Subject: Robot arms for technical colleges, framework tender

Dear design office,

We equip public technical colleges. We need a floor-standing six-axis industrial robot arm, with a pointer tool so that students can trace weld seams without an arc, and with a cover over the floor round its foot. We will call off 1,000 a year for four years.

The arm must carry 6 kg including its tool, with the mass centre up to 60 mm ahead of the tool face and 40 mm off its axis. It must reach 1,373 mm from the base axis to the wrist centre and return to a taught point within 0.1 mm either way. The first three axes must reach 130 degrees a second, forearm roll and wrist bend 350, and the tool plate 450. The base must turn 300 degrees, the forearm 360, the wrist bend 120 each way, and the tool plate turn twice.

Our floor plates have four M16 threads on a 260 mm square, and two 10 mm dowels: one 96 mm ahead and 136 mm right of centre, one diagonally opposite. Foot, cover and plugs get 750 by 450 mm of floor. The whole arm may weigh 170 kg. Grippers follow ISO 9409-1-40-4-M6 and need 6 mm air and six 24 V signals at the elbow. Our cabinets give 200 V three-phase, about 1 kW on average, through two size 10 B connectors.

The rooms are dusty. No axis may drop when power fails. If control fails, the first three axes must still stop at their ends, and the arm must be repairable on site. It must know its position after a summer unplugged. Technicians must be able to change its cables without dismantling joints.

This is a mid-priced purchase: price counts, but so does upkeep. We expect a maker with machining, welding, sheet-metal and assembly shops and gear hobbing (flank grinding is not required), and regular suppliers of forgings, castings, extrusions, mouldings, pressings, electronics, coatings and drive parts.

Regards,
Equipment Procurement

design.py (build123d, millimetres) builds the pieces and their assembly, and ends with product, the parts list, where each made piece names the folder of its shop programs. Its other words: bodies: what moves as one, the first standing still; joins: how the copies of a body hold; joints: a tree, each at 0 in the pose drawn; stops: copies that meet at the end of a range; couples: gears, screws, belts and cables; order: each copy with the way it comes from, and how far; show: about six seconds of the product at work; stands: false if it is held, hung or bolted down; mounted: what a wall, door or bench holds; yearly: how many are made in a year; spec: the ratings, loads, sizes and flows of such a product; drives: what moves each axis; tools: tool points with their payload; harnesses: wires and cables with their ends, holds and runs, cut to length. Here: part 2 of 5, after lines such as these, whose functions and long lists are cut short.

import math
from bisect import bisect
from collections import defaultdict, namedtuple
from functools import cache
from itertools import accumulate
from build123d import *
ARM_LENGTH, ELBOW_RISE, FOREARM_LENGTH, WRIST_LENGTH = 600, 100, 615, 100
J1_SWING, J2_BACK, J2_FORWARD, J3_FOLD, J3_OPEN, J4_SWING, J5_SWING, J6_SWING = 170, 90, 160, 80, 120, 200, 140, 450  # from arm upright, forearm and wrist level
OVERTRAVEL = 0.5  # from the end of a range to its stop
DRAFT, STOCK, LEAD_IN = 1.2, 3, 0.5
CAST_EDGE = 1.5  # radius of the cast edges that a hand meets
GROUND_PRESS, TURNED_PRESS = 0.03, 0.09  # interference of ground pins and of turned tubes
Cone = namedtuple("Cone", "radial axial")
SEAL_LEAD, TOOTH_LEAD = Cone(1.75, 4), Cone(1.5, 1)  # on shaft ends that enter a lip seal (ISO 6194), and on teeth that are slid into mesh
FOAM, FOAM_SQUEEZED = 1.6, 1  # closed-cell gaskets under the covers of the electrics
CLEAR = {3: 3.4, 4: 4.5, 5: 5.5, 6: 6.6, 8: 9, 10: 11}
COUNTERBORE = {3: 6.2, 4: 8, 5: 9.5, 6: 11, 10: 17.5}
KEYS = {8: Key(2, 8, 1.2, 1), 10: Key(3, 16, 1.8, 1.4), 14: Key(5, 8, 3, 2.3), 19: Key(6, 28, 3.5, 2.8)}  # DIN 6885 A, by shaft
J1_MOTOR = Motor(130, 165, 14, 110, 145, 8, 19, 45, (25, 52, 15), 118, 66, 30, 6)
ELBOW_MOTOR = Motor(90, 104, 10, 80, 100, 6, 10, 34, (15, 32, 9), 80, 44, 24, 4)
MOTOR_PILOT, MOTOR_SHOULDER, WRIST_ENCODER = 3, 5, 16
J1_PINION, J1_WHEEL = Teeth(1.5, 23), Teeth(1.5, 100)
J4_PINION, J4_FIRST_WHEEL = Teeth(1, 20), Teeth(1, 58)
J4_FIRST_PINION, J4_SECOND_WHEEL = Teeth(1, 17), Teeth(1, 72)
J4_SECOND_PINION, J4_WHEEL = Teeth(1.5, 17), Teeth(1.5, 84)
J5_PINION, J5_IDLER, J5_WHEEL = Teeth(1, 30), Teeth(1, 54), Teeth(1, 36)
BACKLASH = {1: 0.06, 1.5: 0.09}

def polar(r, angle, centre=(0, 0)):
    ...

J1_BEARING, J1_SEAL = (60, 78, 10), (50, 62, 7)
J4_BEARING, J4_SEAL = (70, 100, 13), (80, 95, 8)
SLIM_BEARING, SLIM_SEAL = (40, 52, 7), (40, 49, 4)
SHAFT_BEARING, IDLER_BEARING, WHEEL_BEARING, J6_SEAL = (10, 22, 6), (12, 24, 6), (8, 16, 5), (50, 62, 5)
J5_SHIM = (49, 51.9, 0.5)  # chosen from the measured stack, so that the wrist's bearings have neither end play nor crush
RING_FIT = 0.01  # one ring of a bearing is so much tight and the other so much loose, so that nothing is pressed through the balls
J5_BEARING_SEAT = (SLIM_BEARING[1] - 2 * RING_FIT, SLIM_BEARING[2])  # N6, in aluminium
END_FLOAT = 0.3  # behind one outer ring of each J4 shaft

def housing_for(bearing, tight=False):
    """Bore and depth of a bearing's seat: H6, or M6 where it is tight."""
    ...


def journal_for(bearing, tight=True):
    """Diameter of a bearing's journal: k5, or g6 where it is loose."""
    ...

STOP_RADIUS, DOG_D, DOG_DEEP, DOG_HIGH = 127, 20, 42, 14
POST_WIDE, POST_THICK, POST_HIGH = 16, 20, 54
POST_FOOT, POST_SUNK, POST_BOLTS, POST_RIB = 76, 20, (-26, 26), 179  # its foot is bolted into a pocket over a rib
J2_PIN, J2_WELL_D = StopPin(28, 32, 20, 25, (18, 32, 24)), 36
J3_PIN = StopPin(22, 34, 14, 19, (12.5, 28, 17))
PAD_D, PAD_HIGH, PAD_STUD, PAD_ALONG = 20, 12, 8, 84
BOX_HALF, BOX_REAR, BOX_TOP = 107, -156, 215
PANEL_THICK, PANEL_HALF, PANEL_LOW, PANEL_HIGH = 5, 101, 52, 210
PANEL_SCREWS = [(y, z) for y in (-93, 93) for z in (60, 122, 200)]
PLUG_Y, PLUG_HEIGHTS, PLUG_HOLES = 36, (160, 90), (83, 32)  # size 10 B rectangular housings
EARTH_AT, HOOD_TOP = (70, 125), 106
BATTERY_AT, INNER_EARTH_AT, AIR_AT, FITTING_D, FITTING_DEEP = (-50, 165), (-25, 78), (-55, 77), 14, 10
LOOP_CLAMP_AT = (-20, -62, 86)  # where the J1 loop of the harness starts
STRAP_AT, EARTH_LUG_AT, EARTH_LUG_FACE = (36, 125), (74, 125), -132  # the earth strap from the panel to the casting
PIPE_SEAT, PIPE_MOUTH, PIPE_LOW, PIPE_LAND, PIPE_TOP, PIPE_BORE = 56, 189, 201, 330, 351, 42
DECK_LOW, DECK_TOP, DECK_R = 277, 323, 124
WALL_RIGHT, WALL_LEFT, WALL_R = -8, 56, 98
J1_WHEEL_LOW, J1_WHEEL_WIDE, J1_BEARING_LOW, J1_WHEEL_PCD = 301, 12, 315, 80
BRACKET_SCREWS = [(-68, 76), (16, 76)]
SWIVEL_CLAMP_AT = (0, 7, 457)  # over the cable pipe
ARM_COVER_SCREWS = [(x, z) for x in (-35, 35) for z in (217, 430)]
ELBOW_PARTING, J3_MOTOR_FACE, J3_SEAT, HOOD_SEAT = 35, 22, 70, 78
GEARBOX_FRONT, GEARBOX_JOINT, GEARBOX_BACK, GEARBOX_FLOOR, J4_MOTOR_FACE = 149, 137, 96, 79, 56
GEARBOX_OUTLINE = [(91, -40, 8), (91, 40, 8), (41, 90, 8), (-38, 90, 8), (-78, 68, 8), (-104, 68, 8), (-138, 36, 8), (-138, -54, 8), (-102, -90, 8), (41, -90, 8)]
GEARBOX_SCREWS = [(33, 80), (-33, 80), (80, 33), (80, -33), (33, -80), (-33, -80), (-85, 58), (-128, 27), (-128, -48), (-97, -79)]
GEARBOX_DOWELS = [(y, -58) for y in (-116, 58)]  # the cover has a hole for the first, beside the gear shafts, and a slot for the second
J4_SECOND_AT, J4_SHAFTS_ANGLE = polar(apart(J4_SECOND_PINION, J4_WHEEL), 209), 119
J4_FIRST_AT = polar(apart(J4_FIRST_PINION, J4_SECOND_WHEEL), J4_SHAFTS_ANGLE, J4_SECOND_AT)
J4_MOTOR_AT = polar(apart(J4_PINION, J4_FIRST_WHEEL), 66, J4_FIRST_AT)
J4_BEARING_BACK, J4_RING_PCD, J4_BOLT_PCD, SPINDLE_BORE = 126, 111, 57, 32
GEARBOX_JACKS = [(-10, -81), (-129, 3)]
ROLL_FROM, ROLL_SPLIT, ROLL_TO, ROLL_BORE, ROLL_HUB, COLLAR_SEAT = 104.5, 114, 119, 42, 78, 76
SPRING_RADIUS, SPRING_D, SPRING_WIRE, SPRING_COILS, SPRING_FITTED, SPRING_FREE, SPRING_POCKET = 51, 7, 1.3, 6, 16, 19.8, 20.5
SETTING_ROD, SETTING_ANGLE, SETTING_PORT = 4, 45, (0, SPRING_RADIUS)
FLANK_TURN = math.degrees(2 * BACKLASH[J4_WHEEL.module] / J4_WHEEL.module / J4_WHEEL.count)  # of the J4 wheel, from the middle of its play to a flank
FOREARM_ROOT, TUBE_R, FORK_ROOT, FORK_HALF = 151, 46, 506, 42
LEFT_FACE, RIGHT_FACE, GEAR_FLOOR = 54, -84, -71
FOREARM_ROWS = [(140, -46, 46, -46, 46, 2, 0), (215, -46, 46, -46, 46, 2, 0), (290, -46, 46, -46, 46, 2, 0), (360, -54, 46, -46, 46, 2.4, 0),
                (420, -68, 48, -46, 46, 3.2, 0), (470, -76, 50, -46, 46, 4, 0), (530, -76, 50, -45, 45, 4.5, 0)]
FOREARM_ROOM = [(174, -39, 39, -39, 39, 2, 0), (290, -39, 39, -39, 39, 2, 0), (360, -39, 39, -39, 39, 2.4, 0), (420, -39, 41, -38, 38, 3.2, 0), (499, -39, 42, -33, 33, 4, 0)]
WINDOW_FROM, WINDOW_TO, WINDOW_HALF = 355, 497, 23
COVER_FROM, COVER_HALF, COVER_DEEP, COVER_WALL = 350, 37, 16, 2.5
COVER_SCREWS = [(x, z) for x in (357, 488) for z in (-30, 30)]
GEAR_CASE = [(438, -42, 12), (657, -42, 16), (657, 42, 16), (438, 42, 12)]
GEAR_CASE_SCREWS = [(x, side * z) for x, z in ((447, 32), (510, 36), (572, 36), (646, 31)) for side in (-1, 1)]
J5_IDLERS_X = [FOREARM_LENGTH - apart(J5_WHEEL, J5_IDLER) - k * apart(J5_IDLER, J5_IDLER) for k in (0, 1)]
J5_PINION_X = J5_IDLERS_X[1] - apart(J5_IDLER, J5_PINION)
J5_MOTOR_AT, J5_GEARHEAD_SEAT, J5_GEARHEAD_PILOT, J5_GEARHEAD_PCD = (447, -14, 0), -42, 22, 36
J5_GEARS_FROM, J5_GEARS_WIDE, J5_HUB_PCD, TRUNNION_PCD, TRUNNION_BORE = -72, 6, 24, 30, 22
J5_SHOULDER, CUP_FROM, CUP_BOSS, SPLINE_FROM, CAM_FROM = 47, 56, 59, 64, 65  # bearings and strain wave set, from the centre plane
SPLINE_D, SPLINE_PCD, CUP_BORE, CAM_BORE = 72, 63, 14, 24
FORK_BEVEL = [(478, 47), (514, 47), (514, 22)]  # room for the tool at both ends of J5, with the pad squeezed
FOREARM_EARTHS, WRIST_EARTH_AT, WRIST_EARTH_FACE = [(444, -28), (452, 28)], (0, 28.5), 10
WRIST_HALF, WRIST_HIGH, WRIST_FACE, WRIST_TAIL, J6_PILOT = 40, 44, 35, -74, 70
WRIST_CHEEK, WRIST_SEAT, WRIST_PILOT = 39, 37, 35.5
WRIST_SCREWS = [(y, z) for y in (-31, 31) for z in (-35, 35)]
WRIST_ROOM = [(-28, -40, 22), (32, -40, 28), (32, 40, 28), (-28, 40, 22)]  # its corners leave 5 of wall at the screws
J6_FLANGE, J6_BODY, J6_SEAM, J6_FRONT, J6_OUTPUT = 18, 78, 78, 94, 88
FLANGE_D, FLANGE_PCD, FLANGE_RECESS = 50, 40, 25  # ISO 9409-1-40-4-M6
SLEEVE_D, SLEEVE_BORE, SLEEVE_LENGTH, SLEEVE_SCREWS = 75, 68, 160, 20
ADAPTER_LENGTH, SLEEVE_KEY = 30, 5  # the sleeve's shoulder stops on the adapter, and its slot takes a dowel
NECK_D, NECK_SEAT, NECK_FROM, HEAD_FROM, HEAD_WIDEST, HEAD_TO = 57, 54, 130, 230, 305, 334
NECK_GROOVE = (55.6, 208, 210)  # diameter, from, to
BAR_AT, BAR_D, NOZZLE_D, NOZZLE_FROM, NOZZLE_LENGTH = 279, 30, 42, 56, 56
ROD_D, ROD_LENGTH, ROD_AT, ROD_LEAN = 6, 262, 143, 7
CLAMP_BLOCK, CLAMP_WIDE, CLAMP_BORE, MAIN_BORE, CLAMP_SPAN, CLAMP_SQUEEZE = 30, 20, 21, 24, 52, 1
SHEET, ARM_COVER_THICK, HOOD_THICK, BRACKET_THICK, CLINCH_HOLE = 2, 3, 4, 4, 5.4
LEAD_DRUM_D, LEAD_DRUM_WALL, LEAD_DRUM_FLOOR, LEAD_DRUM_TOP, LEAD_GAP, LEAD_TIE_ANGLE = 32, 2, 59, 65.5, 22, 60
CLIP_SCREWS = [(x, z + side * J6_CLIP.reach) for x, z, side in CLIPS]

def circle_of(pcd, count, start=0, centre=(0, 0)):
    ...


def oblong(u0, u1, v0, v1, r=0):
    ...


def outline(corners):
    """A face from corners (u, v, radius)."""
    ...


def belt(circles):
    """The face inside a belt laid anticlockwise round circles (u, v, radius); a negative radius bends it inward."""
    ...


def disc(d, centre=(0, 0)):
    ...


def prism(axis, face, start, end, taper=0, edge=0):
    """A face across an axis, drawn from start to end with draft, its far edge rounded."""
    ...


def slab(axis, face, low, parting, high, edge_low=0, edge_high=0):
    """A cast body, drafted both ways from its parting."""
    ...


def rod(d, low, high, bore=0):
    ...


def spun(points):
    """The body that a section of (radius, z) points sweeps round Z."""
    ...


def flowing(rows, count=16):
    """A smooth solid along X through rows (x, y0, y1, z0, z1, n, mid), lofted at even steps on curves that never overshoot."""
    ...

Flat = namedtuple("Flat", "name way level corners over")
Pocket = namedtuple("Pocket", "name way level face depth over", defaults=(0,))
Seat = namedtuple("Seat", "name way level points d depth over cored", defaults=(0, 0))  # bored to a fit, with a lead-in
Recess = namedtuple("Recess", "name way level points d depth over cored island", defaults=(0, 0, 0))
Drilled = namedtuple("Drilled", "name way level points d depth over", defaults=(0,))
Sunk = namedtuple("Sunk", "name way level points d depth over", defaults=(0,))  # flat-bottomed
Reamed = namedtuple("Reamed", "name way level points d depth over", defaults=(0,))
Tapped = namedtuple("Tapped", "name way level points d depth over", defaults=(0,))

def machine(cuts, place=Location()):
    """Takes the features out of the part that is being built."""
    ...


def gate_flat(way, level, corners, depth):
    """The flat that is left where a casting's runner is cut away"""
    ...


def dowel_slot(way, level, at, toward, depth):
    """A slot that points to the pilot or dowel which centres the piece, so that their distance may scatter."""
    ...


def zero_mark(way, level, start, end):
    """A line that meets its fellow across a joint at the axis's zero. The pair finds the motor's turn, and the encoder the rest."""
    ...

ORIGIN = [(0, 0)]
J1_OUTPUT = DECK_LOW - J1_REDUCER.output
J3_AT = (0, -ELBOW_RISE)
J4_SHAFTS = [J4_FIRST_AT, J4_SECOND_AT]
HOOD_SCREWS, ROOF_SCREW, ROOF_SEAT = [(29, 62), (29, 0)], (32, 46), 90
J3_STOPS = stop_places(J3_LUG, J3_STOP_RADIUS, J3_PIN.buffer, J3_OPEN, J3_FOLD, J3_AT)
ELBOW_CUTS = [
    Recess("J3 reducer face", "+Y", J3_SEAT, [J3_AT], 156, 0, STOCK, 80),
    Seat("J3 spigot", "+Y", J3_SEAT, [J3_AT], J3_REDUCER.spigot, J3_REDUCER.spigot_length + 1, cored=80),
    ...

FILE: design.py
@cache
def elbow_casting():
    part = ELBOW_PARTING
    with BuildPart() as casting:
        add(slab("Y", outline(oblong(GEARBOX_BACK, GEARBOX_JOINT + 6, -89.8, 89.8)), -145, part, 95))
        add(slab("Y", outline(oblong(63, 110, -88, 85, 8)), -145, part, 66, 0, 4))
        add(prism("X", outline(GEARBOX_OUTLINE), 40, 160), mode=Mode.INTERSECT)
        fillet(casting.edges().filter_by_position(Axis.X, 0, 67).filter_by_position(Axis.Y, -140, -100), CAST_EDGE)  # the gearbox's rear edges, right and left
        fillet(casting.edges().filter_by_position(Axis.X, 0, GEARBOX_BACK + 2).filter_by_position(Axis.Y, 85, 95), CAST_EDGE)
        with BuildPart():  # J4 motor pad; a facet leads from the gearbox's bevel to its corner
            add(slab("Y", outline(oblong(J4_MOTOR_FACE - 6, 104, -32, 89, 8)), -120, part, 65, 4, 4))
            split(bisect_by=Plane(origin=(GEARBOX_BACK, 41, 90), z_dir=(1, 2, 2)), keep=Keep.BOTTOM)
        add(slab("Y", outline(oblong(16, 70, -40, 84, 6)), 27, part, 64, 3, 3))
        add(slab("Y", outline(oblong(15, 43, -16, 85, 6)), 28, part, HOOD_SEAT + STOCK, 3, 2))
        add(slab("Y", outline(oblong(22, 42, 70, ROOF_SEAT + 2, 2)), part - 3, part, 58, 2, 2))
        add(slab("Y", belt([(*J3_AT, 78), (100, -72, 12), (70, -30, 10)]), J3_MOTOR_FACE - STOCK, part, J3_SEAT - 3, 4, 4))
        add(prism("Y", disc(152, J3_AT), J3_SEAT - 10, J3_SEAT + STOCK, 3))
        add(slab("Y", belt([(*J3_AT, 60), (*J3_STOPS[0], 21)]), J3_MOTOR_FACE + 2, part, J3_SEAT - 3, 2, 2))  # ear and boss of the rear stop
        add(slab("Y", disc(46, J3_STOPS[0]), 5, part, J3_SEAT - 3, 3, 2))
        add(prism("Y", disc(86, J3_AT), J3_SEAT + STOCK, part + 3, 3, 4), mode=Mode.SUBTRACT)
    return casting.part


@cache
def elbow_core():
    with BuildPart() as core:
        add(prism("X", belt([(0, 0, 34), (*J4_MOTOR_AT, 16), (*J4_FIRST_AT, 35), (*J4_SECOND_AT, 42)]), GEARBOX_JOINT + 8, GEARBOX_FLOOR, DRAFT, 2))
        add(prism("X", disc(139), GEARBOX_JOINT + 8, GEARBOX_BACK + 7, DRAFT, 2))
    return core.part


def make_elbow_housing():
    with BuildPart() as housing:
        add(elbow_casting())
        add(elbow_core(), mode=Mode.SUBTRACT)
        machine(ELBOW_CUTS)
    return housing.part


J4_RING_SCREWS = circle_of(J4_RING_PCD, 6, 30)
J4_OIL_PLUG = (-55, 50)
GEARBOX_COVER_CUTS = [
    Flat("front face", "+X", GEARBOX_FRONT, oblong(-142, 95, -94, 94), 2),
    gate_flat("+X", GEARBOX_FRONT, oblong(-152, -137.5, -22, 22, 6), 15),
    Drilled("screw holes", "+X", GEARBOX_FRONT, GEARBOX_SCREWS + J4_RING_SCREWS, CLEAR[5], 26),
    Sunk("counterbores", "+X", GEARBOX_FRONT, GEARBOX_SCREWS, COUNTERBORE[5], 4),
    Sunk("sealing ring seats", "+X", GEARBOX_FRONT, J4_RING_SCREWS, COUNTERBORE[5], 5),
    Tapped("oil plug", "+X", GEARBOX_FRONT, [J4_OIL_PLUG], 6, 17),
    Tapped("jacking holes", "+X", GEARBOX_FRONT, GEARBOX_JACKS, 6, 17),
    zero_mark("+X", GEARBOX_FRONT, (TUBE_R + 2, 0), (TUBE_R + 13, 0)),
    Flat("boss face", "-X", J4_BEARING_BACK + 0.2, oblong(-66, 66, -66, 66), 2.2),  # the bearing stands proud, so that its ring clamps it
    Recess("boss rim", "-X", J4_BEARING_BACK, ORIGIN, 165, GEARBOX_JOINT - J4_BEARING_BACK, island=123),
    Recess("joint face", "-X", GEARBOX_JOINT, ORIGIN, 304, 0, 2, island=150),
    Recess("spindle way", "-X", J4_BEARING_BACK, ORIGIN, 84, 24, cored=76),
    Seat("bearing seat", "-X", J4_BEARING_BACK, ORIGIN, *housing_for(J4_BEARING), cored=84),
    Seat("seal seat", "-X", J4_BEARING_BACK + J4_BEARING[2], ORIGIN, *J4_SEAL[1:], cored=84),
    Seat("shaft bearings", "-X", GEARBOX_JOINT, J4_SHAFTS, housing_for(SHAFT_BEARING)[0], SHAFT_BEARING[2] + END_FLOAT),
    Sunk("inner ring reliefs", "-X", GEARBOX_JOINT + SHAFT_BEARING[2] + END_FLOAT, J4_SHAFTS, 18, 1),
    Reamed("dowel", "-X", GEARBOX_JOINT, GEARBOX_DOWELS[:1], 6, 7),
    dowel_slot("-X", GEARBOX_JOINT, GEARBOX_DOWELS[1], GEARBOX_DOWELS[0], 7),
]


@cache
def gearbox_cover_casting():
    with BuildPart() as casting:
        add(prism("X", outline(GEARBOX_OUTLINE), GEARBOX_JOINT - 2, GEARBOX_FRONT + 2, 2, 3))
        add(prism("X", disc(127), GEARBOX_JOINT - 2, J4_BEARING_BACK - 2, 3))
        add(prism("X", disc(78), GEARBOX_JOINT - 2, GEARBOX_FRONT + 2, -3), mode=Mode.SUBTRACT)
        add(prism("X", disc(78), GEARBOX_JOINT - 2, J4_BEARING_BACK - 2, -3), mode=Mode.SUBTRACT)
    return casting.part


def make_gearbox_cover():
    with BuildPart() as cover:
        add(gearbox_cover_casting())
        machine(GEARBOX_COVER_CUTS)
    return cover.part


J5_AT, J5_PINION_AT = (FOREARM_LENGTH, 0), (J5_PINION_X, 0)
J5_GEARHEAD_SCREWS = circle_of(J5_GEARHEAD_PCD, 4, 45, J5_PINION_AT)
FOREARM_WINDOW = oblong(WINDOW_FROM, WINDOW_TO, -WINDOW_HALF, WINDOW_HALF, 4)
WIRE_BRIDGE_X, IDLER_PIN_D = 396, 10
WIRE_BRIDGE_SCREWS = [(WIRE_BRIDGE_X, -28), (WIRE_BRIDGE_X, 28)]
SPLINE_SCREWS = circle_of(SPLINE_PCD, 8, 22.5)
PAD_TILTS = {side: 90 + side * (J5_SWING + OVERTRAVEL - 90) for side in (1, -1)}
PAD_SEATS = [Pos(FOREARM_LENGTH, 0) * Rot(0, tilt, 0) * Pos(side * PAD_ALONG, 0, -J6_BODY / 2 - PAD_HIGH) for side, tilt in PAD_TILTS.items()]
PAD_CUTS = [Sunk("pad face", "+Z", 0, ORIGIN, PAD_D + 2, 0, 4), Tapped("pad stud", "+Z", 0, ORIGIN, 6, PAD_STUD + 1.5)]
FOREARM_CUTS = [
    Flat("gear case joint", "-Y", RIGHT_FACE, oblong(434, 661, -46, 46), STOCK + 1),
    Pocket("gear room", "-Y", RIGHT_FACE, outline(oblong(453, FOREARM_LENGTH, -30, 30, 11)), GEAR_FLOOR - RIGHT_FACE),
    Recess("wheel room", "-Y", RIGHT_FACE, [J5_AT], 74, GEAR_FLOOR - RIGHT_FACE),
    Recess("hub way", "-Y", GEAR_FLOOR, [J5_AT], 46, 31),
    Recess("cup room", "-Y", GEAR_FLOOR, [J5_AT], 54, -GEAR_FLOOR - J5_SHOULDER - SLIM_BEARING[2], cored=46),
    Seat("spline seat", "-Y", GEAR_FLOOR, [J5_AT], SPLINE_D, -GEAR_FLOOR - SPLINE_FROM, cored=54),
    Seat("right bearing", "-Y", -J5_SHOULDER - SLIM_BEARING[2], [J5_AT], *J5_BEARING_SEAT, cored=46),
    Seat("right seal", "-Y", -J5_SHOULDER, [J5_AT], SLIM_SEAL[1], 7, cored=46),
    Tapped("spline screws", "-Y", -SPLINE_FROM, [(FOREARM_LENGTH + x, z) for x, z in SPLINE_SCREWS], 3, 10),
    Seat("gearhead pilot", "-Y", GEAR_FLOOR, [J5_PINION_AT], J5_GEARHEAD_PILOT, 34),
    Drilled("gearhead screws", "-Y", GEAR_FLOOR, J5_GEARHEAD_SCREWS, CLEAR[4], 33),
    Sunk("counterbores", "-Y", GEAR_FLOOR, J5_GEARHEAD_SCREWS, COUNTERBORE[4], 5),
    Seat("idler pin seats", "-Y", GEAR_FLOOR, [(x, 0) for x in J5_IDLERS_X], IDLER_PIN_D, 14.5),
    Tapped("gear cover screws", "-Y", RIGHT_FACE, GEAR_CASE_SCREWS, 4, 12),
    Flat("cover seat", "+Y", LEFT_FACE, oblong(340, 660, -44, 44), STOCK + 1),
    Pocket("gearhead seat", "+Y", J5_GEARHEAD_SEAT, disc(44, J5_PINION_AT), 0, 6),
    Recess("trunnion way", "+Y", LEFT_FACE, [J5_AT], 46, 14),
    Seat("left bearing", "+Y", LEFT_FACE, [J5_AT], *J5_BEARING_SEAT, cored=46),
    Seat("left seal", "+Y", J5_SHOULDER, [J5_AT], SLIM_SEAL[1], 7, cored=46),
    Tapped("clip screws", "+Y", LEFT_FACE, CLIP_SCREWS, 4, 7.5),
    Tapped("cover screws", "+Y", LEFT_FACE, COVER_SCREWS, 4, 10),
    Tapped("wire bridge screws", "+Y", LEFT_FACE, WIRE_BRIDGE_SCREWS, 4, 9),
    Tapped("earth screws", "+Y", LEFT_FACE, FOREARM_EARTHS, 4, 9),
    Flat("root face", "-X", FOREARM_ROOT, oblong(-50, 50, -50, 50), STOCK + 1),
    Recess("cable way", "-X", FOREARM_ROOT, ORIGIN, SPINDLE_BORE + 2, 25, cored=26),
    Seat("spindle pilot", "-X", FOREARM_ROOT, ORIGIN, 40, 5, cored=SPINDLE_BORE),
    Tapped("spindle bolts", "-X", FOREARM_ROOT, circle_of(J4_BOLT_PCD, 8), 6, 15),
    zero_mark("+Y", TUBE_R, (FOREARM_ROOT + 3, 0), (FOREARM_ROOT + 14, 0)),
    zero_mark("+X", FOREARM_LENGTH + COVER_HALF, (FORK_HALF + 1, 0), (LEFT_FACE - 3, 0)),
]


def fork_bevels(inset=0):
    return [prism("Y", outline([(x, side * (z - inset), 0) for x, z in FORK_BEVEL]), 1 - FORK_HALF, FORK_HALF - 1) for side in (-1, 1)]


@cache
def forearm_casting():
    left, right = LEFT_FACE + STOCK, RIGHT_FACE - STOCK
    prong = [(COVER_FROM - 2, -COVER_HALF, 5), (FOREARM_LENGTH + COVER_HALF, -COVER_HALF, COVER_HALF - 0.5),
             (FOREARM_LENGTH + COVER_HALF, COVER_HALF, COVER_HALF - 0.5), (COVER_FROM - 2, COVER_HALF, 5)]
    with BuildPart() as casting:
        add(flowing(FOREARM_ROWS))
        add(slab("Z", outline(oblong(FOREARM_ROOT - STOCK, FORK_ROOT, -90, 70)), -50, 0, 50), mode=Mode.INTERSECT)
        with BuildPart():  # left prong, under the cable cover
            add(prism("Y", outline(prong), 10, left + 2))
            add(slab("Z", outline([(COVER_FROM - 1, 16, 0), (FORK_ROOT - 4, 16, 0), (FORK_ROOT + 6, FORK_HALF, 5), (670, FORK_HALF, 0), (670, left, 0),
                                   (COVER_FROM - 1, left, 0)]), -45, 0, 45), mode=Mode.INTERSECT)
        with BuildPart():  # right prong, the J5 gear case
            add(prism("Y", outline(GEAR_CASE), right - 2, -10))
            add(slab("Z", outline([(438.5, right, 0), (656.5, right, 0), (656.5, -FORK_HALF, 6), (FORK_ROOT + 6, -FORK_HALF, 5), (FORK_ROOT - 4, -16, 0),
                                   (438.5, -16, 0)]), -45, 0, 45), mode=Mode.INTERSECT)
        with BuildPart():  # the wedge that carries the J5 pads
            add(prism("Y", outline([(FORK_ROOT - 1, -27, 0), (FORK_ROOT + 31.8, 0, 0), (FORK_ROOT - 1, 27, 0)]), -20, 20))
            add(slab("Z", outline(oblong(FORK_ROOT - 2, FORK_ROOT + 23, -16, 16)), -30, 0, 30), mode=Mode.INTERSECT)
        add(fork_bevels(), mode=Mode.SUBTRACT)
    return casting.part


@cache
def forearm_core():
    with BuildPart() as core:
        add(flowing(FOREARM_ROOM))
        add(fork_bevels(8), mode=Mode.SUBTRACT)
        add(prism("X", disc(28), FOREARM_ROOT - STOCK - 2, 180))
        add(prism("Y", outline(FOREARM_WINDOW), 20, LEFT_FACE + STOCK + 2))
    return core.part


def make_forearm():
    with BuildPart() as forearm:
        add(forearm_casting())
        add(forearm_core(), mode=Mode.SUBTRACT)
        machine(FOREARM_CUTS)
        for seat in PAD_SEATS:
            machine(PAD_CUTS, seat)
    return forearm.part


TRUNNION_SCREWS = circle_of(TRUNNION_PCD, 4, 45)
WRIST_CUTS = [
    Flat("reducer face", "+X", WRIST_FACE, oblong(-44, 44, -48, 48), 2),
    gate_flat("+X", WRIST_FACE, oblong(-18, 18, -WRIST_HIGH - 13, 0.6 - WRIST_HIGH, 6), 8),
    Seat("reducer pilot", "+X", WRIST_FACE, ORIGIN, J6_PILOT, 4, cored=46),
    Tapped("reducer screws", "+X", WRIST_FACE, WRIST_SCREWS, 5, 14),
    Sunk("earth face", "+X", WRIST_EARTH_FACE, [WRIST_EARTH_AT], 12, 0, 2),
    Tapped("earth screw", "+X", WRIST_EARTH_FACE, [WRIST_EARTH_AT], 4, 9),
    Recess("left cheek", "+Y", WRIST_CHEEK, ORIGIN, 50, 0, 2),
    Seat("trunnion pilot", "+Y", WRIST_CHEEK, ORIGIN, WRIST_PILOT, WRIST_CHEEK - WRIST_SEAT),
    Sunk("wire way", "+Y", WRIST_SEAT, ORIGIN, TRUNNION_BORE + 1, 10),
    Tapped("trunnion screws", "+Y", WRIST_SEAT, TRUNNION_SCREWS, 3, 10),
    Recess("right cheek", "-Y", -WRIST_CHEEK, ORIGIN, 50, 0, 2),
    Seat("hub pilot", "-Y", -WRIST_CHEEK, ORIGIN, WRIST_PILOT, WRIST_CHEEK - WRIST_SEAT),
    Tapped("hub screws", "-Y", -WRIST_SEAT, circle_of(J5_HUB_PCD, 6), 5, 14),
]


@cache
def wrist_casting():
    front = WRIST_FACE + 2
    with BuildPart() as casting:
        add(prism("Y", outline([(front, -WRIST_HIGH, 0), (front, WRIST_HIGH, 0), (WRIST_TAIL, 38, 8), (WRIST_TAIL, -38, 8)]), -45, 45))
        add(prism("X", outline(oblong(-WRIST_HALF - 0.5, WRIST_HALF + 0.5, -60, 60)), front, -110, DRAFT), mode=Mode.INTERSECT)
        fillet([e for e in casting.edges() if abs(e.center().Y) > 30 and e.center().X < front - 1], 4)
    return casting.part


@cache
def wrist_core():
    with BuildPart() as core:
        add(prism("X", outline(WRIST_ROOM), WRIST_FACE + 2, -100, 1.5))
        add(prism("Y", outline([(40, -36, 0), (40, 36, 0), (WRIST_TAIL + 6, 32, 6), (WRIST_TAIL + 6, -32, 6)]), -45, 45), mode=Mode.INTERSECT)
        add(prism("X", belt([(*WRIST_EARTH_AT, 5.5), (0, WRIST_HIGH, 5.5)]), WRIST_TAIL, WRIST_EARTH_FACE + 2), mode=Mode.SUBTRACT)  # the rib of the earth screw
    return core.part


def make_wrist_housing():
    with BuildPart() as housing:
        add(wrist_casting())
        add(wrist_core(), mode=Mode.SUBTRACT)
        machine(WRIST_CUTS)
    return housing.part


HEAD_RIGHT, HEAD_CHEEK = -52, 46
BAR_FLAT, BAR_SCREW = 13.5, 30  # the bar slides in, and an M8 set screw on a flat holds it
TOOL_HEAD_CUTS = [
    Flat("neck face", "-X", HEAD_FROM, oblong(-58, 50, -50, 44), 2),
    Seat("neck seat", "-X", HEAD_FROM, ORIGIN, NECK_SEAT, 18, cored=44),
    gate_flat("-Y", HEAD_RIGHT - 2.5, oblong(298, 320, -16, 16, 6), 3),
    Recess("shoulder face", "-Y", -HEAD_CHEEK, [(BAR_AT, 0)], 40, 0, 7),
    Seat("bar seat", "-Y", -HEAD_CHEEK, [(BAR_AT, 0)], BAR_D, 94),
    Tapped("bar screw", "-Z", -HEAD_CHEEK, [(BAR_AT, 0)], 8, 27),
]


@cache
def tool_head_casting():
    waist = outline(oblong(HEAD_RIGHT, 47, -46, 38, 15))
    with BuildPart() as casting:
        add(prism("X", waist, HEAD_WIDEST, HEAD_TO, 3, 12))
        add(prism("Y", outline([(HEAD_WIDEST - 40, -60, 0), (HEAD_TO - 18, -60, 0), (HEAD_TO + 2, -4, 50), (HEAD_WIDEST + 2, 40, 0), (HEAD_WIDEST - 40, 40, 0)]), -60, 60),
            mode=Mode.INTERSECT)
        for y in (-31, -10, 11):  # gills, square to the parting
            with BuildPart(mode=Mode.SUBTRACT):
                add(prism("Z", outline([(HEAD_WIDEST + 4, y, 0), (HEAD_TO + 2, y - 9, 0), (HEAD_TO + 2, y + 7, 0), (HEAD_WIDEST + 4, y + 5, 0)]), -50, 50))
                add(prism("Y", disc(110, (HEAD_TO - 66, -10)), -50, 50), mode=Mode.SUBTRACT)
        add(prism("X", waist, HEAD_WIDEST, HEAD_FROM - 2, 2.5, 9))
        add(prism("X", disc(50), HEAD_FROM - 2, HEAD_WIDEST - 2, 3, 8), mode=Mode.SUBTRACT)
    return casting.part


def make_tool_head():
    with BuildPart() as head:
        add(tool_head_casting())
        machine(TOOL_HEAD_CUTS)
    return head.part


# ================================================================ turned pieces
# A step is (diameter, z of its far end), with its near and far edge where these are a radius or a Cone; a negative radius is a fillet.
# teeth is (Teeth, from, to); keyway is the shaft diameter that a broached keyway suits.
Turned = namedtuple("Turned", "start outside inside cuts teeth keyway", defaults=((), (), None, 0))
PILOT_PLAY = 0.03


def tip(teeth):
    return teeth.module * (teeth.count + 2)


def key_seat(shaft, z):
    key = KEYS[shaft]
    with BuildSketch() as slot:
        with Locations((0, z)):
            SlotOverall(key.length, key.width, rotation=90)
    return Pocket("key seat", "+X", shaft / 2, slot.face(), key.in_shaft, 0.1)


def bolt_holes(way, level, points, screw, through, sunk=0):
    holes = [Drilled("bolt holes", way, level, points, CLEAR[screw], through + 1)]
    return holes + [Sunk("counterbores", way, level, points, COUNTERBORE[screw], sunk)] * bool(sunk)


def spring_pockets(way, lead):
    """Half of each spring lies in either half of the J4 wheel; wound and in mesh, the two pockets overlap by its fitted length."""
    pockets, half = [], SPRING_D / 2 + 2.2
    offset = (SPRING_POCKET - SPRING_FITTED) / 2 + SPRING_RADIUS * math.radians(FLANK_TURN)
    for angle in range(0, 360, 90):
        u, v = polar(lead * offset, angle + 90, polar(SPRING_RADIUS, angle))
        a, b = (SPRING_POCKET / 2, half) if angle % 180 else (half, SPRING_POCKET / 2)
        pockets.append(Pocket("spring pocket", way, ROLL_SPLIT, outline(oblong(u - a, u + a, v - b, v + b, 2.75)), SPRING_D / 2 + 0.1))
    return pockets


def stop_pin(pin, oversize):
    """z = 0 is the mouth of its well."""
    nose, _, high = pin.buffer
    return Turned(-pin.well - pin.seated, [(pin.foot + oversize, -pin.well), (pin.stem, 0, -3, 0), (nose, high)],
                  cuts=[Tapped("thread to draw it out", "+Z", high, ORIGIN, 6, 10)])


RADIAL = ("+X", "+Y", "-X", "-Y")
FIRST_KEY_X, SECOND_KEY_X, J5_KEY_Y = 85, 97, 77
J5_TEETH = (-J5_GEARS_FROM, J5_GEARS_WIDE - J5_GEARS_FROM)
FLANGE_SCREWS, TOOL_SCREWS, TOOL_DOWEL = circle_of(FLANGE_PCD, 8, 22.5), circle_of(FLANGE_PCD, 4, 45), [(0, FLANGE_PCD / 2)]
SHAFT_JOURNAL, J5_JOURNAL = journal_for(SHAFT_BEARING), journal_for(SLIM_BEARING, tight=False)
J1_WHEEL_TOP = J1_WHEEL_LOW + J1_WHEEL_WIDE
NOZZLE_TO = NOZZLE_FROM + NOZZLE_LENGTH

CABLE_PIPE = Turned(PIPE_MOUTH, [(PIPE_SEAT - 4, PIPE_LOW), (PIPE_SEAT + TURNED_PRESS, J1_OUTPUT - 1), (J1_SEAL[0] + 1.5, PIPE_LAND), (J1_SEAL[0], PIPE_TOP, 0, SEAL_LEAD)],
                    [(PIPE_BORE, PIPE_TOP, 4, 1.5)])
STOP_DOG = Turned(-DOG_DEEP, [(DOG_D + GROUND_PRESS, DOG_HIGH, 0, 2)])
SHOULDER_STOP = stop_pin(J2_PIN, -0.05)  # set in retaining compound, as a press would strain the grey iron
ELBOW_STOP = stop_pin(J3_PIN, GROUND_PRESS)
CENTRE_WHEEL = Turned(J1_WHEEL_LOW, [(tip(J1_WHEEL), J1_WHEEL_TOP)], [(66, J1_WHEEL_TOP)],
                      bolt_holes("+Z", J1_WHEEL_TOP, circle_of(J1_WHEEL_PCD, 6), 5, J1_WHEEL_WIDE, 5), (J1_WHEEL, J1_WHEEL_LOW, J1_WHEEL_TOP))
SWIVEL_PINION = Turned(MOTOR_SHOULDER, [(29, 31), (tip(J1_PINION), 45.5)], [(19, 45.5)], teeth=(J1_PINION, 31, 45.5), keyway=19)
ROLL_PINION = Turned(MOTOR_SHOULDER, [(17, 24), (tip(J4_PINION), 34.5)], [(10, 34.5)], teeth=(J4_PINION, 24, 34.5), keyway=10)
FIRST_WHEEL = Turned(80.5, [(tip(J4_FIRST_WHEEL), 90.5)], [(14, 90.5)], teeth=(J4_FIRST_WHEEL, 80.5, 90.5), keyway=14)
FIRST_SHAFT = Turned(73, [(SHAFT_JOURNAL, GEARBOX_FLOOR), (14 + GROUND_PRESS, 90.5), (tip(J4_FIRST_PINION), 103.5), (14, GEARBOX_JOINT), (SHAFT_JOURNAL, 143)],
                     cuts=[key_seat(14, FIRST_KEY_X)], teeth=(J4_FIRST_PINION, 90.5, 103.5))
SECOND_WHEEL = Turned(92.5, [(tip(J4_SECOND_WHEEL), 102.5)], [(14, 102.5)], teeth=(J4_SECOND_WHEEL, 92.5, 102.5), keyway=14)
SECOND_SHAFT = Turned(73, [(SHAFT_JOURNAL, GEARBOX_FLOOR), (14 + GROUND_PRESS, 102.5), (20, 104), (tip(J4_SECOND_PINION), 120, 0, TOOTH_LEAD), (14, GEARBOX_JOINT),
                           (SHAFT_JOURNAL, 143)],
                      cuts=[key_seat(14, SECOND_KEY_X)], teeth=(J4_SECOND_PINION, 104, 120))
ROLL_BOLT_SEAT, SETTING_HOLE = 111.5, [polar(SPRING_RADIUS, SETTING_ANGLE)]
ROLL_WHEEL = Turned(ROLL_FROM, [(tip(J4_WHEEL), ROLL_SPLIT, TOOTH_LEAD, 0), (ROLL_HUB - PILOT_PLAY, ROLL_TO + 0.1), (COLLAR_SEAT + 0.06, J4_BEARING_BACK)],
                    [(ROLL_BORE, J4_BEARING_BACK)],
                    [*bolt_holes("-Z", ROLL_FROM, circle_of(J4_BOLT_PCD, 8), 6, 22, ROLL_BOLT_SEAT - ROLL_FROM), *spring_pockets("+Z", 1),
                     Reamed("setting hole", "+Z", ROLL_SPLIT, SETTING_HOLE, SETTING_ROD, 10.5)], (J4_WHEEL, ROLL_FROM, ROLL_SPLIT))
SPRUNG_WHEEL = Turned(ROLL_SPLIT, [(tip(J4_WHEEL), ROLL_TO)], [(ROLL_HUB, ROLL_TO)],
                      [*spring_pockets("-Z", -1), Reamed("setting hole", "-Z", ROLL_SPLIT, SETTING_HOLE, SETTING_ROD, 6),
                       Drilled("spanner holes", "-Z", ROLL_SPLIT, circle_of(2 * SPRING_RADIUS, 2, SETTING_ANGLE + 90), 5, 6)], (J4_WHEEL, ROLL_SPLIT, ROLL_TO))
WHEEL_COLLAR = Turned(ROLL_TO + 0.1, [(88, ROLL_TO + 6)], [(COLLAR_SEAT, ROLL_TO + 6)])
SPINDLE = Turned(62, [(journal_for(SLIM_BEARING), GEARBOX_FLOOR, SEAL_LEAD, 0), (ROLL_BORE - PILOT_PLAY, J4_BEARING_BACK + 0.2),
                      (journal_for(J4_BEARING), J4_BEARING_BACK + J4_BEARING[2]), (J4_SEAL[0], FOREARM_ROOT), (40 - PILOT_PLAY, FOREARM_ROOT + 4)],
                 [(SPINDLE_BORE, FOREARM_ROOT + 4, 1.5, 1.5)], bolt_holes("+Z", FOREARM_ROOT, circle_of(J4_BOLT_PCD, 8), 6, 25))
BEARING_RING = Turned(121, [(122, J4_BEARING_BACK)], [(93, J4_BEARING_BACK)], [Tapped("ring screws", "+Z", J4_BEARING_BACK, J4_RING_SCREWS, 5, 7)])
BEND_PINION = Turned(J5_TEETH[0], [(tip(J5_PINION), J5_TEETH[1]), (18, J5_TEETH[1] + 4)], [(8, J5_TEETH[1] + 4)], teeth=(J5_PINION, *J5_TEETH), keyway=8)
IDLER = Turned(J5_TEETH[0], [(tip(J5_IDLER), J5_TEETH[1]), (32, J5_TEETH[1] + 2)], [(housing_for(IDLER_BEARING, tight=True)[0], J5_TEETH[1]), (21, J5_TEETH[1] + 2)],
               teeth=(J5_IDLER, *J5_TEETH))
IDLER_PIN_END, STUB_END = J5_TEETH[1] - 0.3, J5_TEETH[1] + 0.1

IDLER_PIN = Turned(-GEAR_FLOOR - 14, [(IDLER_PIN_D + GROUND_PRESS, -GEAR_FLOOR), (14.5, J5_TEETH[0]), (journal_for(IDLER_BEARING, tight=False), IDLER_PIN_END)],
                   cuts=[Tapped("end screw", "+Z", IDLER_PIN_END, ORIGIN, 4, 8)])
BEND_HUB = Turned(WRIST_SEAT, [(WRIST_PILOT - PILOT_PLAY, WRIST_CHEEK + 0.2), (J5_JOURNAL, J5_SHOULDER + SLIM_BEARING[2], SEAL_LEAD, 0), (43.5, CUP_FROM),
                               (CUP_BORE - PILOT_PLAY, CUP_BOSS), (10.5, CAM_FROM), (journal_for(WHEEL_BEARING, tight=False), STUB_END)],
                  cuts=[*bolt_holes("+Z", CUP_FROM, circle_of(J5_HUB_PCD, 6), 5, CUP_FROM - WRIST_SEAT), Tapped("end screw", "+Z", STUB_END, ORIGIN, 3, 7)])
WHEEL_BEARINGS_AT, WHEEL_SEAT = (CAM_FROM, J5_TEETH[1] - WHEEL_BEARING[2]), WHEEL_BEARING[1] - RING_FIT / 2  # K5, for miniature bearings
CAM_CLOSES = 0.01  # the pressed-on wave generator closes the seat under it by so much, and that seat is ground so much larger
BEND_WHEEL = Turned(CAM_FROM, [(CAM_BORE + 0.02, -GEAR_FLOOR), (28, J5_TEETH[0]), (tip(J5_WHEEL), J5_TEETH[1])],
                    [(WHEEL_SEAT + CAM_CLOSES, CAM_FROM + WHEEL_BEARING[2]), (14, WHEEL_BEARINGS_AT[1]), (WHEEL_SEAT, J5_TEETH[1])], teeth=(J5_WHEEL, *J5_TEETH))
TRUNNION_SHOULDER = J5_SHOULDER + J5_SHIM[2] + SLIM_BEARING[2]
TRUNNION_END = TRUNNION_SHOULDER + 3
TRUNNION = Turned(WRIST_SEAT, [(WRIST_PILOT - PILOT_PLAY, WRIST_CHEEK + 0.2), (J5_JOURNAL, TRUNNION_SHOULDER, SEAL_LEAD, 0), (43.5, TRUNNION_END)],
                  [(TRUNNION_BORE, TRUNNION_END)], bolt_holes("+Z", TRUNNION_END, TRUNNION_SCREWS, 3, 21, TRUNNION_END - TRUNNION_SHOULDER))
LEAD_DRUM = Turned(32, [(TRUNNION_BORE + TURNED_PRESS, TRUNNION_END), (LEAD_DRUM_D, LEAD_DRUM_TOP)],
                   [(TRUNNION_BORE - 4, LEAD_DRUM_FLOOR, 1.2, 4), (LEAD_DRUM_D - 2 * LEAD_DRUM_WALL, LEAD_DRUM_TOP)],
                   [Pocket("lead gap", "+Z", LEAD_DRUM_TOP, outline(oblong(4 - LEAD_GAP / 2, 4 + LEAD_GAP / 2, -24, -3, 3.5)), LEAD_DRUM_TOP - LEAD_DRUM_FLOOR),
                    Sunk("tie hole", "+X", LEAD_DRUM_D / 2, [(0, LEAD_DRUM_FLOOR + 1.7)], 3, 3)])
TOOL_FLANGE = Turned(J6_OUTPUT, [(FLANGE_D, WRIST_LENGTH)], [(20, 94), (FLANGE_RECESS, WRIST_LENGTH)],
                     [*bolt_holes("+Z", WRIST_LENGTH, FLANGE_SCREWS, 3, 12, 6), Tapped("tool screws", "+Z", WRIST_LENGTH, TOOL_SCREWS, 6, 14),
                      Reamed("tool dowel", "+Z", WRIST_LENGTH, TOOL_DOWEL, 6, 13)])  # the dowel hole is the zero mark of J6
TOOL_ADAPTER = Turned(-4, [(FLANGE_RECESS - PILOT_PLAY, 0), (SLEEVE_BORE - 0.05, ADAPTER_LENGTH)], [(14, 8), (53, ADAPTER_LENGTH)],
                      [*bolt_holes("-Z", 0, TOOL_SCREWS, 6, 8), dowel_slot("-Z", 0, *TOOL_DOWEL, *ORIGIN, 9),
                       Reamed("sleeve dowel", "-Y", -SLEEVE_BORE / 2, [(0, SLEEVE_KEY)], 4, 7),
                       *[Tapped("sleeve screw", way, int(way[0] + "1") * SLEEVE_BORE / 2, [(0, SLEEVE_SCREWS)], 5, 10) for way in RADIAL]])
TOOL_SLEEVE = Turned(0, [(SLEEVE_D, SLEEVE_LENGTH, 2, 7)], [(SLEEVE_BORE, ADAPTER_LENGTH), (SLEEVE_BORE - 4, 110), (NECK_SEAT, SLEEVE_LENGTH)],
                     [*[Drilled("screw hole", way, int(way[0] + "1") * SLEEVE_D / 2, [(0, SLEEVE_SCREWS)], CLEAR[5], 5) for way in RADIAL],
                      Pocket("dowel slot", "-Y", -SLEEVE_D / 2, outline(oblong(-2.01, 2.01, -3, SLEEVE_KEY + 3, 1.8)), 4)])
TOOL_NECK = Turned(NECK_FROM, [(NECK_SEAT + TURNED_PRESS, SLEEVE_LENGTH), (NECK_D, HEAD_FROM), (NECK_SEAT + TURNED_PRESS, HEAD_FROM + 17)], [(47, HEAD_FROM + 17)])
TOOL_BAR = Turned(-94, [(36, -HEAD_CHEEK, 12, 0), (BAR_D - 0.05, NOZZLE_FROM), (26.08, NOZZLE_TO), (24, 158, 0, 3)],
                  cuts=[*[Pocket("blade", way, int(way[0] + "1") * 12, outline(oblong(-20, 20, NOZZLE_TO + 1, 166, 6)), 5.5) for way in ("+X", "-X")],
                        Pocket("screw flat", "-X", -BAR_D / 2, outline(oblong(-14, 14, -5, 5, 3.5)), BAR_D / 2 - BAR_FLAT)])
NOZZLE = Turned(NOZZLE_FROM, [(NOZZLE_D, NOZZLE_TO, 2, 5)], [(26, NOZZLE_TO)])
ROD_SEAT = Pos(0, 0, ROD_AT) * Rot(ROD_LEAN - 90, 0, 0) * Pos(0, 0, -6)  # in the bar: the floor of the rod's hole, z along the rod


def edge_sizes(edge, fall):
    """How far an edge reaches across and along the axis, and its radius; a plain edge is broken where it stands out."""
    if isinstance(edge, Cone):
        return (*edge, 0)
    broken = min(LEAD_IN, max(fall, 0) / 3)
    return (edge, abs(edge), edge) if edge else (broken, broken, 0)


def turned_side(start, steps, outward):
    """The points (radius, z, radius of the arc that leads there) along one side."""
    points, z = [], start
    for k, (d, end, *edges) in enumerate(steps):
        falls = [outward * (d - steps[n][0]) / 2 if 0 <= n < len(steps) else 99 for n in (k - 1, k + 1)]
        (near, near_z, near_r), (far, far_z, far_r) = map(edge_sizes, edges or (0, 0), falls)
        points += [(d / 2 - outward * near, z, 0)] * bool(near) + [(d / 2, z + near_z, outward * near_r), (d / 2, end - far_z, 0)]
        points += [(d / 2 - outward * far, end, outward * far_r)] * bool(far)
        z = end
    return points


def tooth_outline(teeth):
    """Involute teeth at 20 degrees, one of them on +X; their tips stand a little outside the blank."""
    m, z = teeth
    pitch, pressure = m * z / 2, math.radians(20)
    base, root, top = pitch * math.cos(pressure), pitch - 1.25 * m, pitch + 1.1 * m

    def half(r):
        roll = math.acos(min(base / r, 1))
        return math.degrees((math.pi * m / 2 - BACKLASH[m]) / (2 * pitch) + math.tan(pressure) - pressure - math.tan(roll) + roll)

    flank = [max(base, root), pitch + 0.2 * m, top]
    edges = []
    for k in range(z):
        at = 360 * k / z
        for side in (-1, 1):
            edges.append(Edge.make_three_point_arc(*[polar(r, at + side * half(r)) for r in flank]))
            if base > root:
                edges.append(Edge.make_line(polar(root, at + side * half(base)), polar(base, at + side * half(base))))
        edges.append(Edge.make_line(polar(top, at - half(top)), polar(top, at + half(top))))
        edges.append(Edge.make_line(polar(root, at + half(root)), polar(root, at + 360 / z - half(root))))
    return Face(Wire(edges))


def keyway(shaft, low, high):
    key = KEYS[shaft]
    return prism("Z", outline(oblong(0, shaft / 2 + key.in_hub, -key.width / 2, key.width / 2)), low, high)


def turned(shape):
    end = shape.outside[-1][1]
    outside = turned_side(shape.start, shape.outside, 1)
    inside = turned_side(shape.start, shape.inside, -1) or [(0, shape.start, 0), (0, end, 0)]
    with BuildPart() as piece:
        with BuildSketch(Plane.XZ):
            with BuildLine():
                for a, b in (*zip(outside, outside[1:]), *zip(inside, inside[1:])):
                    RadiusArc(a[:2], b[:2], -b[2]) if b[2] else Line(a[:2], b[:2])
                for k in (0, -1):
                    Line(outside[k][:2], inside[k][:2])
            make_face()
        revolve(axis=Axis.Z)
        if shape.keyway:
            add(keyway(shape.keyway, shape.start, end), mode=Mode.SUBTRACT)
        machine(shape.cuts)
        if shape.teeth:
            teeth, low, high = shape.teeth
            gaps = Face(Wire.make_circle(tip(teeth) / 2 + 2), [tooth_outline(teeth).outer_wire()])
            add(prism("Z", gaps, low, high), mode=Mode.SUBTRACT)
    return piece.part


def make_cable_pipe():
    return turned(CABLE_PIPE)


def make_stop_dog():
    return turned(STOP_DOG)


def make_shoulder_stop():
    return turned(SHOULDER_STOP)


def make_elbow_stop():
    return turned(ELBOW_STOP)


def make_centre_wheel():
    return turned(CENTRE_WHEEL)


def make_swivel_pinion():
    return turned(SWIVEL_PINION)


def make_roll_pinion():
    return turned(ROLL_PINION)


def make_first_wheel():
    return turned(FIRST_WHEEL)


def make_first_shaft():
    return turned(FIRST_SHAFT)


def make_second_wheel():
    return turned(SECOND_WHEEL)


def make_second_shaft():
    return turned(SECOND_SHAFT)


def make_roll_wheel():
    return turned(ROLL_WHEEL)


def make_sprung_wheel():
    return turned(SPRUNG_WHEEL)


def make_wheel_collar():
    return turned(WHEEL_COLLAR)


def make_wheel_spring():
    return rod(SPRING_D, 0, SPRING_FITTED, SPRING_D - 2 * SPRING_WIRE)


def make_spindle():
    return turned(SPINDLE)


def make_bearing_ring():
    return turned(BEARING_RING)


def make_bend_pinion():
    return turned(BEND_PINION)


def make_idler():
    return turned(IDLER)


def make_idler_pin():
    return turned(IDLER_PIN)


def make_bend_hub():
    return turned(BEND_HUB)


def make_bend_wheel():
    return turned(BEND_WHEEL)


def make_trunnion():
    return turned(TRUNNION)


def make_lead_drum():
    return turned(LEAD_DRUM)


def make_tool_flange():
    return turned(TOOL_FLANGE)


def make_tool_adapter():
    return turned(TOOL_ADAPTER)


def make_tool_sleeve():
    return turned(TOOL_SLEEVE)


def make_tool_neck():
    d, low, high = NECK_GROOVE
    with BuildPart() as neck:
        add(turned(TOOL_NECK))
        add(rod(NECK_D + 1, low, high, d), mode=Mode.SUBTRACT)
    return neck.part


def make_nozzle():
    return turned(NOZZLE)


def make_tool_bar():
    with BuildPart() as bar:
        add(turned(TOOL_BAR))
        add(ROD_SEAT * spun([(0, -2.7), (2.9, -1), (2.9, 0), (ROD_D / 2, 0), (ROD_D / 2, 22), (0, 22)]), mode=Mode.SUBTRACT)
    return bar.part


def make_pointer_rod():
    return rod(ROD_D + GROUND_PRESS, 0, ROD_LENGTH)


# ================================================================ sheet pieces
# A flap hinges on the edge from start to end and lies to its left; its own u runs along the hinge from start, its v away from the bend.
Panel = namedtuple("Panel", "corners holes taps windows flaps", defaults=((), (), (), ()))
Flap = namedtuple("Flap", "start end angle panel")
Sheet = namedtuple("Sheet", "thickness panel")  # the inside radius of its bends is one thickness


def sized(points, d):
    return [(*p, d) for p in points]


def clamp_holes(u, v, turn=0):
    return sized(circle_of(CLAMP_SPAN, 2, 180 + turn, (u, v)), CLINCH_HOLE)


def hinge_of(flap):
    (u0, v0), (u1, v1) = flap.start, flap.end
    return Pos(u0, v0) * Rot(0, 0, math.degrees(math.atan2(v1 - v0, u1 - u0)))


def bend_axis(flap, thickness):
    return 2 * thickness if flap.angle > 0 else -thickness


def flap_place(flap, thickness):
    high = bend_axis(flap, thickness)
    return hinge_of(flap) * Pos(0, 0, high) * Rot(flap.angle, 0, 0) * Pos(0, 0, -high)


def folded(sheet):
    thickness, panel = sheet
    with BuildPart() as piece:
        with BuildSketch():
            add(outline(panel.corners))
            for u, v, d in (*panel.holes, *panel.taps):
                with Locations((u, v)):
                    Circle(d / 2, mode=Mode.SUBTRACT)
            for window in panel.windows:
                add(outline(window), mode=Mode.SUBTRACT)
        extrude(amount=thickness, dir=(0, 0, 1))
        for flap in panel.flaps:
            edge = hinge_of(flap) * (Plane.XZ * outline(oblong(0, math.dist(flap.start, flap.end), 0, thickness)))
            axis = Axis((*flap.start, bend_axis(flap, thickness)), (Vector(flap.end) - Vector(flap.start)) * flap.angle)
            revolve(edge, axis, abs(flap.angle))
            add(flap_place(flap, thickness) * folded(Sheet(thickness, flap.panel)))
    return piece.part


PLUG_SCREWS = [(y * PLUG_HOLES[0] / 2, z * PLUG_HOLES[1] / 2) for y in (-1, 1) for z in (-1, 1)]
BATTERY_SCREWS = [(0, -39), (0, 39)]
TONGUE_SCREWS, STAY_SCREWS = [(-36, 106), (-62, 106)], [(-36, 141), (-62, 141)]
CONNECTOR_PANEL = Sheet(PANEL_THICK, Panel(
    oblong(-PANEL_HALF, PANEL_HALF, PANEL_LOW, PANEL_HIGH, 5), holes=[*sized(PANEL_SCREWS, CLEAR[5]), (*BATTERY_AT, 20), (*AIR_AT, FITTING_D + 0.4)],
    taps=[*[(PLUG_Y + y, high + z, 4) for high in PLUG_HEIGHTS for y, z in PLUG_SCREWS], *[(BATTERY_AT[0], BATTERY_AT[1] + z, 4) for _, z in BATTERY_SCREWS],
          *sized([EARTH_AT, INNER_EARTH_AT, STRAP_AT, *TONGUE_SCREWS, *STAY_SCREWS], 5)],  # the paint is masked round the earth screws
    windows=[oblong(PLUG_Y - 32.5, PLUG_Y + 32.5, high - 17.5, high + 17.5, 2) for high in PLUG_HEIGHTS]))
# The tongue is an angle: an upright web and a tapered stay, each with a foot on the panel
TONGUE_THICK = 3
TONGUE_HINGE = LOOP_CLAMP_AT[1] - CLAMP_BLOCK / 2 + TONGUE_THICK
STAY_FOOT = Panel([(0, 0, 0), (41, 0, 0), (41, 17, 4), (0, 17, 4)], holes=[(TONGUE_HINGE + 48 - y, z - 132, CLEAR[5]) for y, z in STAY_SCREWS])
TONGUE_STAY = Panel([(0, 0, 0), (142, 0, 0), (142, 48, 0), (122, 48, 0), (0, 14, 3)], flaps=[Flap((142, 48), (142, 7), -90, STAY_FOOT)])
TONGUE_WEB = Flap((TONGUE_HINGE, 91), (TONGUE_HINGE, 119), 90, Panel(
    [(0, 0, 0), (32, 0, 0), (32, 142, 0), (-38, 142, 4), (-38, 116, 6), (0, 30, 10)],
    holes=clamp_holes(LOOP_CLAMP_AT[2] - 91, LOOP_CLAMP_AT[0] - BOX_REAR - 2 * TONGUE_THICK), flaps=[Flap((32, 142), (32, 0), 90, TONGUE_STAY)]))
CABLE_TONGUE = Sheet(TONGUE_THICK, Panel([(TONGUE_HINGE, 91, 0), (-26, 91, 4), (-26, 119, 4), (TONGUE_HINGE, 119, 0)], holes=sized(TONGUE_SCREWS, CLEAR[5]), flaps=[TONGUE_WEB]))
BRACKET_FOOT = Panel([(0, 0, 0), (100, 0, 0), (100, 26, 4), (0, 26, 4)], holes=[(24 - x, y - WALL_LEFT - BRACKET_THICK, CLEAR[6]) for x, y in BRACKET_SCREWS])
WING_HINGE = CLAMP_BLOCK / 2 - BRACKET_THICK
BRACKET_WING = Flap((WING_HINGE, 145), (WING_HINGE, 105), 90, Panel(
    [(0, 0, 0), (40, 0, 0), (40, 14, 6), (22, 73, 3), (0, 73, 3)],
    holes=clamp_holes(DECK_TOP + 145 - SWIVEL_CLAMP_AT[2], WALL_LEFT - 2 * BRACKET_THICK - SWIVEL_CLAMP_AT[1], 90)))
TURRET_BRACKET = Sheet(BRACKET_THICK, Panel(
    [(-76, 8, 0), (24, 8, 0), (24, 60, 10), (WING_HINGE - 2, 96, 4), (WING_HINGE - 2, 105, 1), (WING_HINGE, 105, 0), (WING_HINGE, 145, 0), (-60, 145, 8), (-76, 70, 30)],
    windows=[oblong(-54, -6, 16, 76, 12)], flaps=[Flap((24, 8), (-76, 8), -90, BRACKET_FOOT), BRACKET_WING]))
POST_SIDE = [(POST_FOOT / 2, -POST_SUNK, 1), (POST_FOOT / 2, -2, 2), (POST_WIDE / 2, -2, 5), (POST_WIDE / 2, POST_HIGH, 2)]
STOP_POST = Sheet(POST_THICK, Panel([*POST_SIDE, *[(-u, v, r) for u, v, r in POST_SIDE[::-1]]]))
POST_CUTS = bolt_holes("+Y", -2, [(u, POST_THICK / 2) for u in POST_BOLTS], 10, POST_SUNK - 2)
RAMP = Panel([(0, 0, 0), (86, 0, 0), (82, 72, 5), (4, 72, 5)], holes=[*clamp_holes(43, 52), *sized([(9, 22), (77, 22)], 3.5)])
ARM_RAMPS = [Flap((43, 196), (-43, 196), -33, RAMP), Flap((-43, 446), (43, 446), -33, RAMP)]
ARM_COVER = Sheet(ARM_COVER_THICK, Panel(oblong(-43, 43, 196, 446), holes=sized(ARM_COVER_SCREWS, CLEAR[8]), flaps=ARM_RAMPS))
HOOD_TAB = Flap((-25, 54), (-25, -10), -90, Panel([(0, 0, 0), (64, 0, 0), (64, 32, 4), (0, 32, 4)], holes=clamp_holes(32, 20)))
HOOD_ROOF = Flap((-10, 86), (42, 86), 90, Panel([(0, 0, 0), (52, 0, 0), (52, 98, 4), (0, 98, 4)],
                                                holes=[(ROOF_SCREW[0] + 10, HOOD_SEAT - HOOD_THICK - ROOF_SCREW[1], CLEAR[6])]))
SLOPE_HINGE = [(-71, 15.2), (-13, 84.8)]
SLOPE_WIDE, SLOPE_OUTLETS = math.dist(*SLOPE_HINGE), [(74, 42), (74, 64)]
HOOD_SLOPE = Flap(*SLOPE_HINGE, 90, Panel([(0, 0, 0), (SLOPE_WIDE, 0, 0), (SLOPE_WIDE, 98, 4), (55, 98, 6), (0, 50, 6)], holes=sized(SLOPE_OUTLETS, FITTING_D + 0.4)))
HOOD_SLOT = [(-26.5, -19, 3), (-26.5, -10, 1), (-25, -10, 0), (-25, 54, 0), (-26.5, 54, 1), (-26.5, 57, 1), (18, 57, 6), (18, -19, 3)]  # open below: the hood lifts off the harness
ELBOW_HOOD = Sheet(HOOD_THICK, Panel([(42, -19, 3), (42, 86, 0), (-12, 86, 0), (-72, 14, 0), (-72, -19, 3), *HOOD_SLOT], holes=sized(HOOD_SCREWS, CLEAR[6]),
                                     flaps=[HOOD_TAB, HOOD_ROOF, HOOD_SLOPE]))
CLAMP_FOOT = Panel([(0, 0, 0), (CLAMP_WIDE, 0, 0), (CLAMP_WIDE, 13, 3), (0, 13, 3)], holes=[(CLAMP_WIDE / 2, (CLAMP_SPAN - CLAMP_BLOCK) / 2 - 2 * SHEET, CLEAR[4])])
CLAMP_LEG = Panel(oblong(0, CLAMP_WIDE, 0, CLAMP_BLOCK - 3 * SHEET), flaps=[Flap((0, CLAMP_BLOCK - 3 * SHEET), (CLAMP_WIDE, CLAMP_BLOCK - 3 * SHEET), 90, CLAMP_FOOT)])
CLAMP_TOP = CLAMP_BLOCK / 2 - SHEET
CLAMP_STRAP = Sheet(SHEET, Panel(oblong(-CLAMP_TOP, CLAMP_TOP, -CLAMP_WIDE / 2, CLAMP_WIDE / 2),
                                 flaps=[Flap((side * CLAMP_TOP, side * CLAMP_WIDE / 2), (side * CLAMP_TOP, -side * CLAMP_WIDE / 2), -90, CLAMP_LEG) for side in (-1, 1)]))
WIRE_BRIDGE = Sheet(SHEET, Panel(oblong(WIRE_BRIDGE_X - 6, WIRE_BRIDGE_X + 6, -32.5, 32.5, 3), holes=sized(WIRE_BRIDGE_SCREWS, CLEAR[4]),
                                 windows=[oblong(WIRE_BRIDGE_X - 3.5, WIRE_BRIDGE_X + 3.5, z - 2.5, z + 2.5, 1) for z in (-7, 7)]))
J5_NIPPLE, J5_OUTLET = (596, 22), (476, -20)
GEAR_COVER = Sheet(5, Panel(GEAR_CASE, holes=sized(GEAR_CASE_SCREWS, CLEAR[4]), taps=sized([J5_NIPPLE, J5_OUTLET], 6)))
GEAR_GASKET = Sheet(0.5, Panel(GEAR_CASE, holes=sized(GEAR_CASE_SCREWS, CLEAR[4]), windows=[oblong(453, 645, -28, 28, 14)]))
COVER_NOSE = FOREARM_LENGTH + COVER_HALF
COVER_WINDOW = [(COVER_FROM + 4, 24, 2), (364, 24, 3), (364, 33, 2), (481, 33, 2), (481, 24, 3), (495, 24, 3), (495, 33, 2), (COVER_NOSE - 4, 33, 32)]
COVER_GASKET = Sheet(FOAM, Panel(
    [(COVER_FROM, -COVER_HALF, 7), (COVER_NOSE, -COVER_HALF, COVER_HALF - 1), (COVER_NOSE, COVER_HALF, COVER_HALF - 1), (COVER_FROM, COVER_HALF, 7)],
    holes=sized(COVER_SCREWS, CLEAR[4]), windows=[[*[(x, -z, r) for x, z, r in COVER_WINDOW], *COVER_WINDOW[::-1]]]))


def make_connector_panel():
    return folded(CONNECTOR_PANEL)


def make_cable_tongue():
    return folded(CABLE_TONGUE)


def make_stop_post():
    with BuildPart() as post:
        add(folded(STOP_POST))
        machine(POST_CUTS)
    return post.part


def make_turret_bracket():
    return folded(TURRET_BRACKET)


def make_arm_cover():
    return folded(ARM_COVER)


def make_elbow_hood():
    return folded(ELBOW_HOOD)


def make_clamp_strap():
    return folded(CLAMP_STRAP)


def make_wire_bridge():
    return folded(WIRE_BRIDGE)


def make_gear_cover():
    return folded(GEAR_COVER)


def make_gear_gasket():
    return folded(GEAR_GASKET)


def make_cover_gasket():
    return folded(COVER_GASKET)


# ================================================================ moulded pieces
def octagon_corners(side, r):
    return [(*polar(side / 2 / math.cos(math.pi / 8), 22.5 + 45 * k), r) for k in range(8)]


def octagon(side, r=3):
    return outline(octagon_corners(side, r))


def cap_screws(motor):
    return circle_of(motor.side - 13, 4, 22.5)


LARGE_CAP = (J1_MOTOR, [(103, 24, 40, 6), (82, 45, 6.5, 2)])  # tiers: across flats, height, radii of corners and shoulder
SMALL_CAP = (ELBOW_MOTOR, [(56, 30, 6.5, 2)])


def tier_roots(body):
    """The edges where a tier rises from the one below."""
    return [edge for face in body.faces().filter_by(Axis.Z) for wire in face.inner_wires() for edge in wire.edges()]
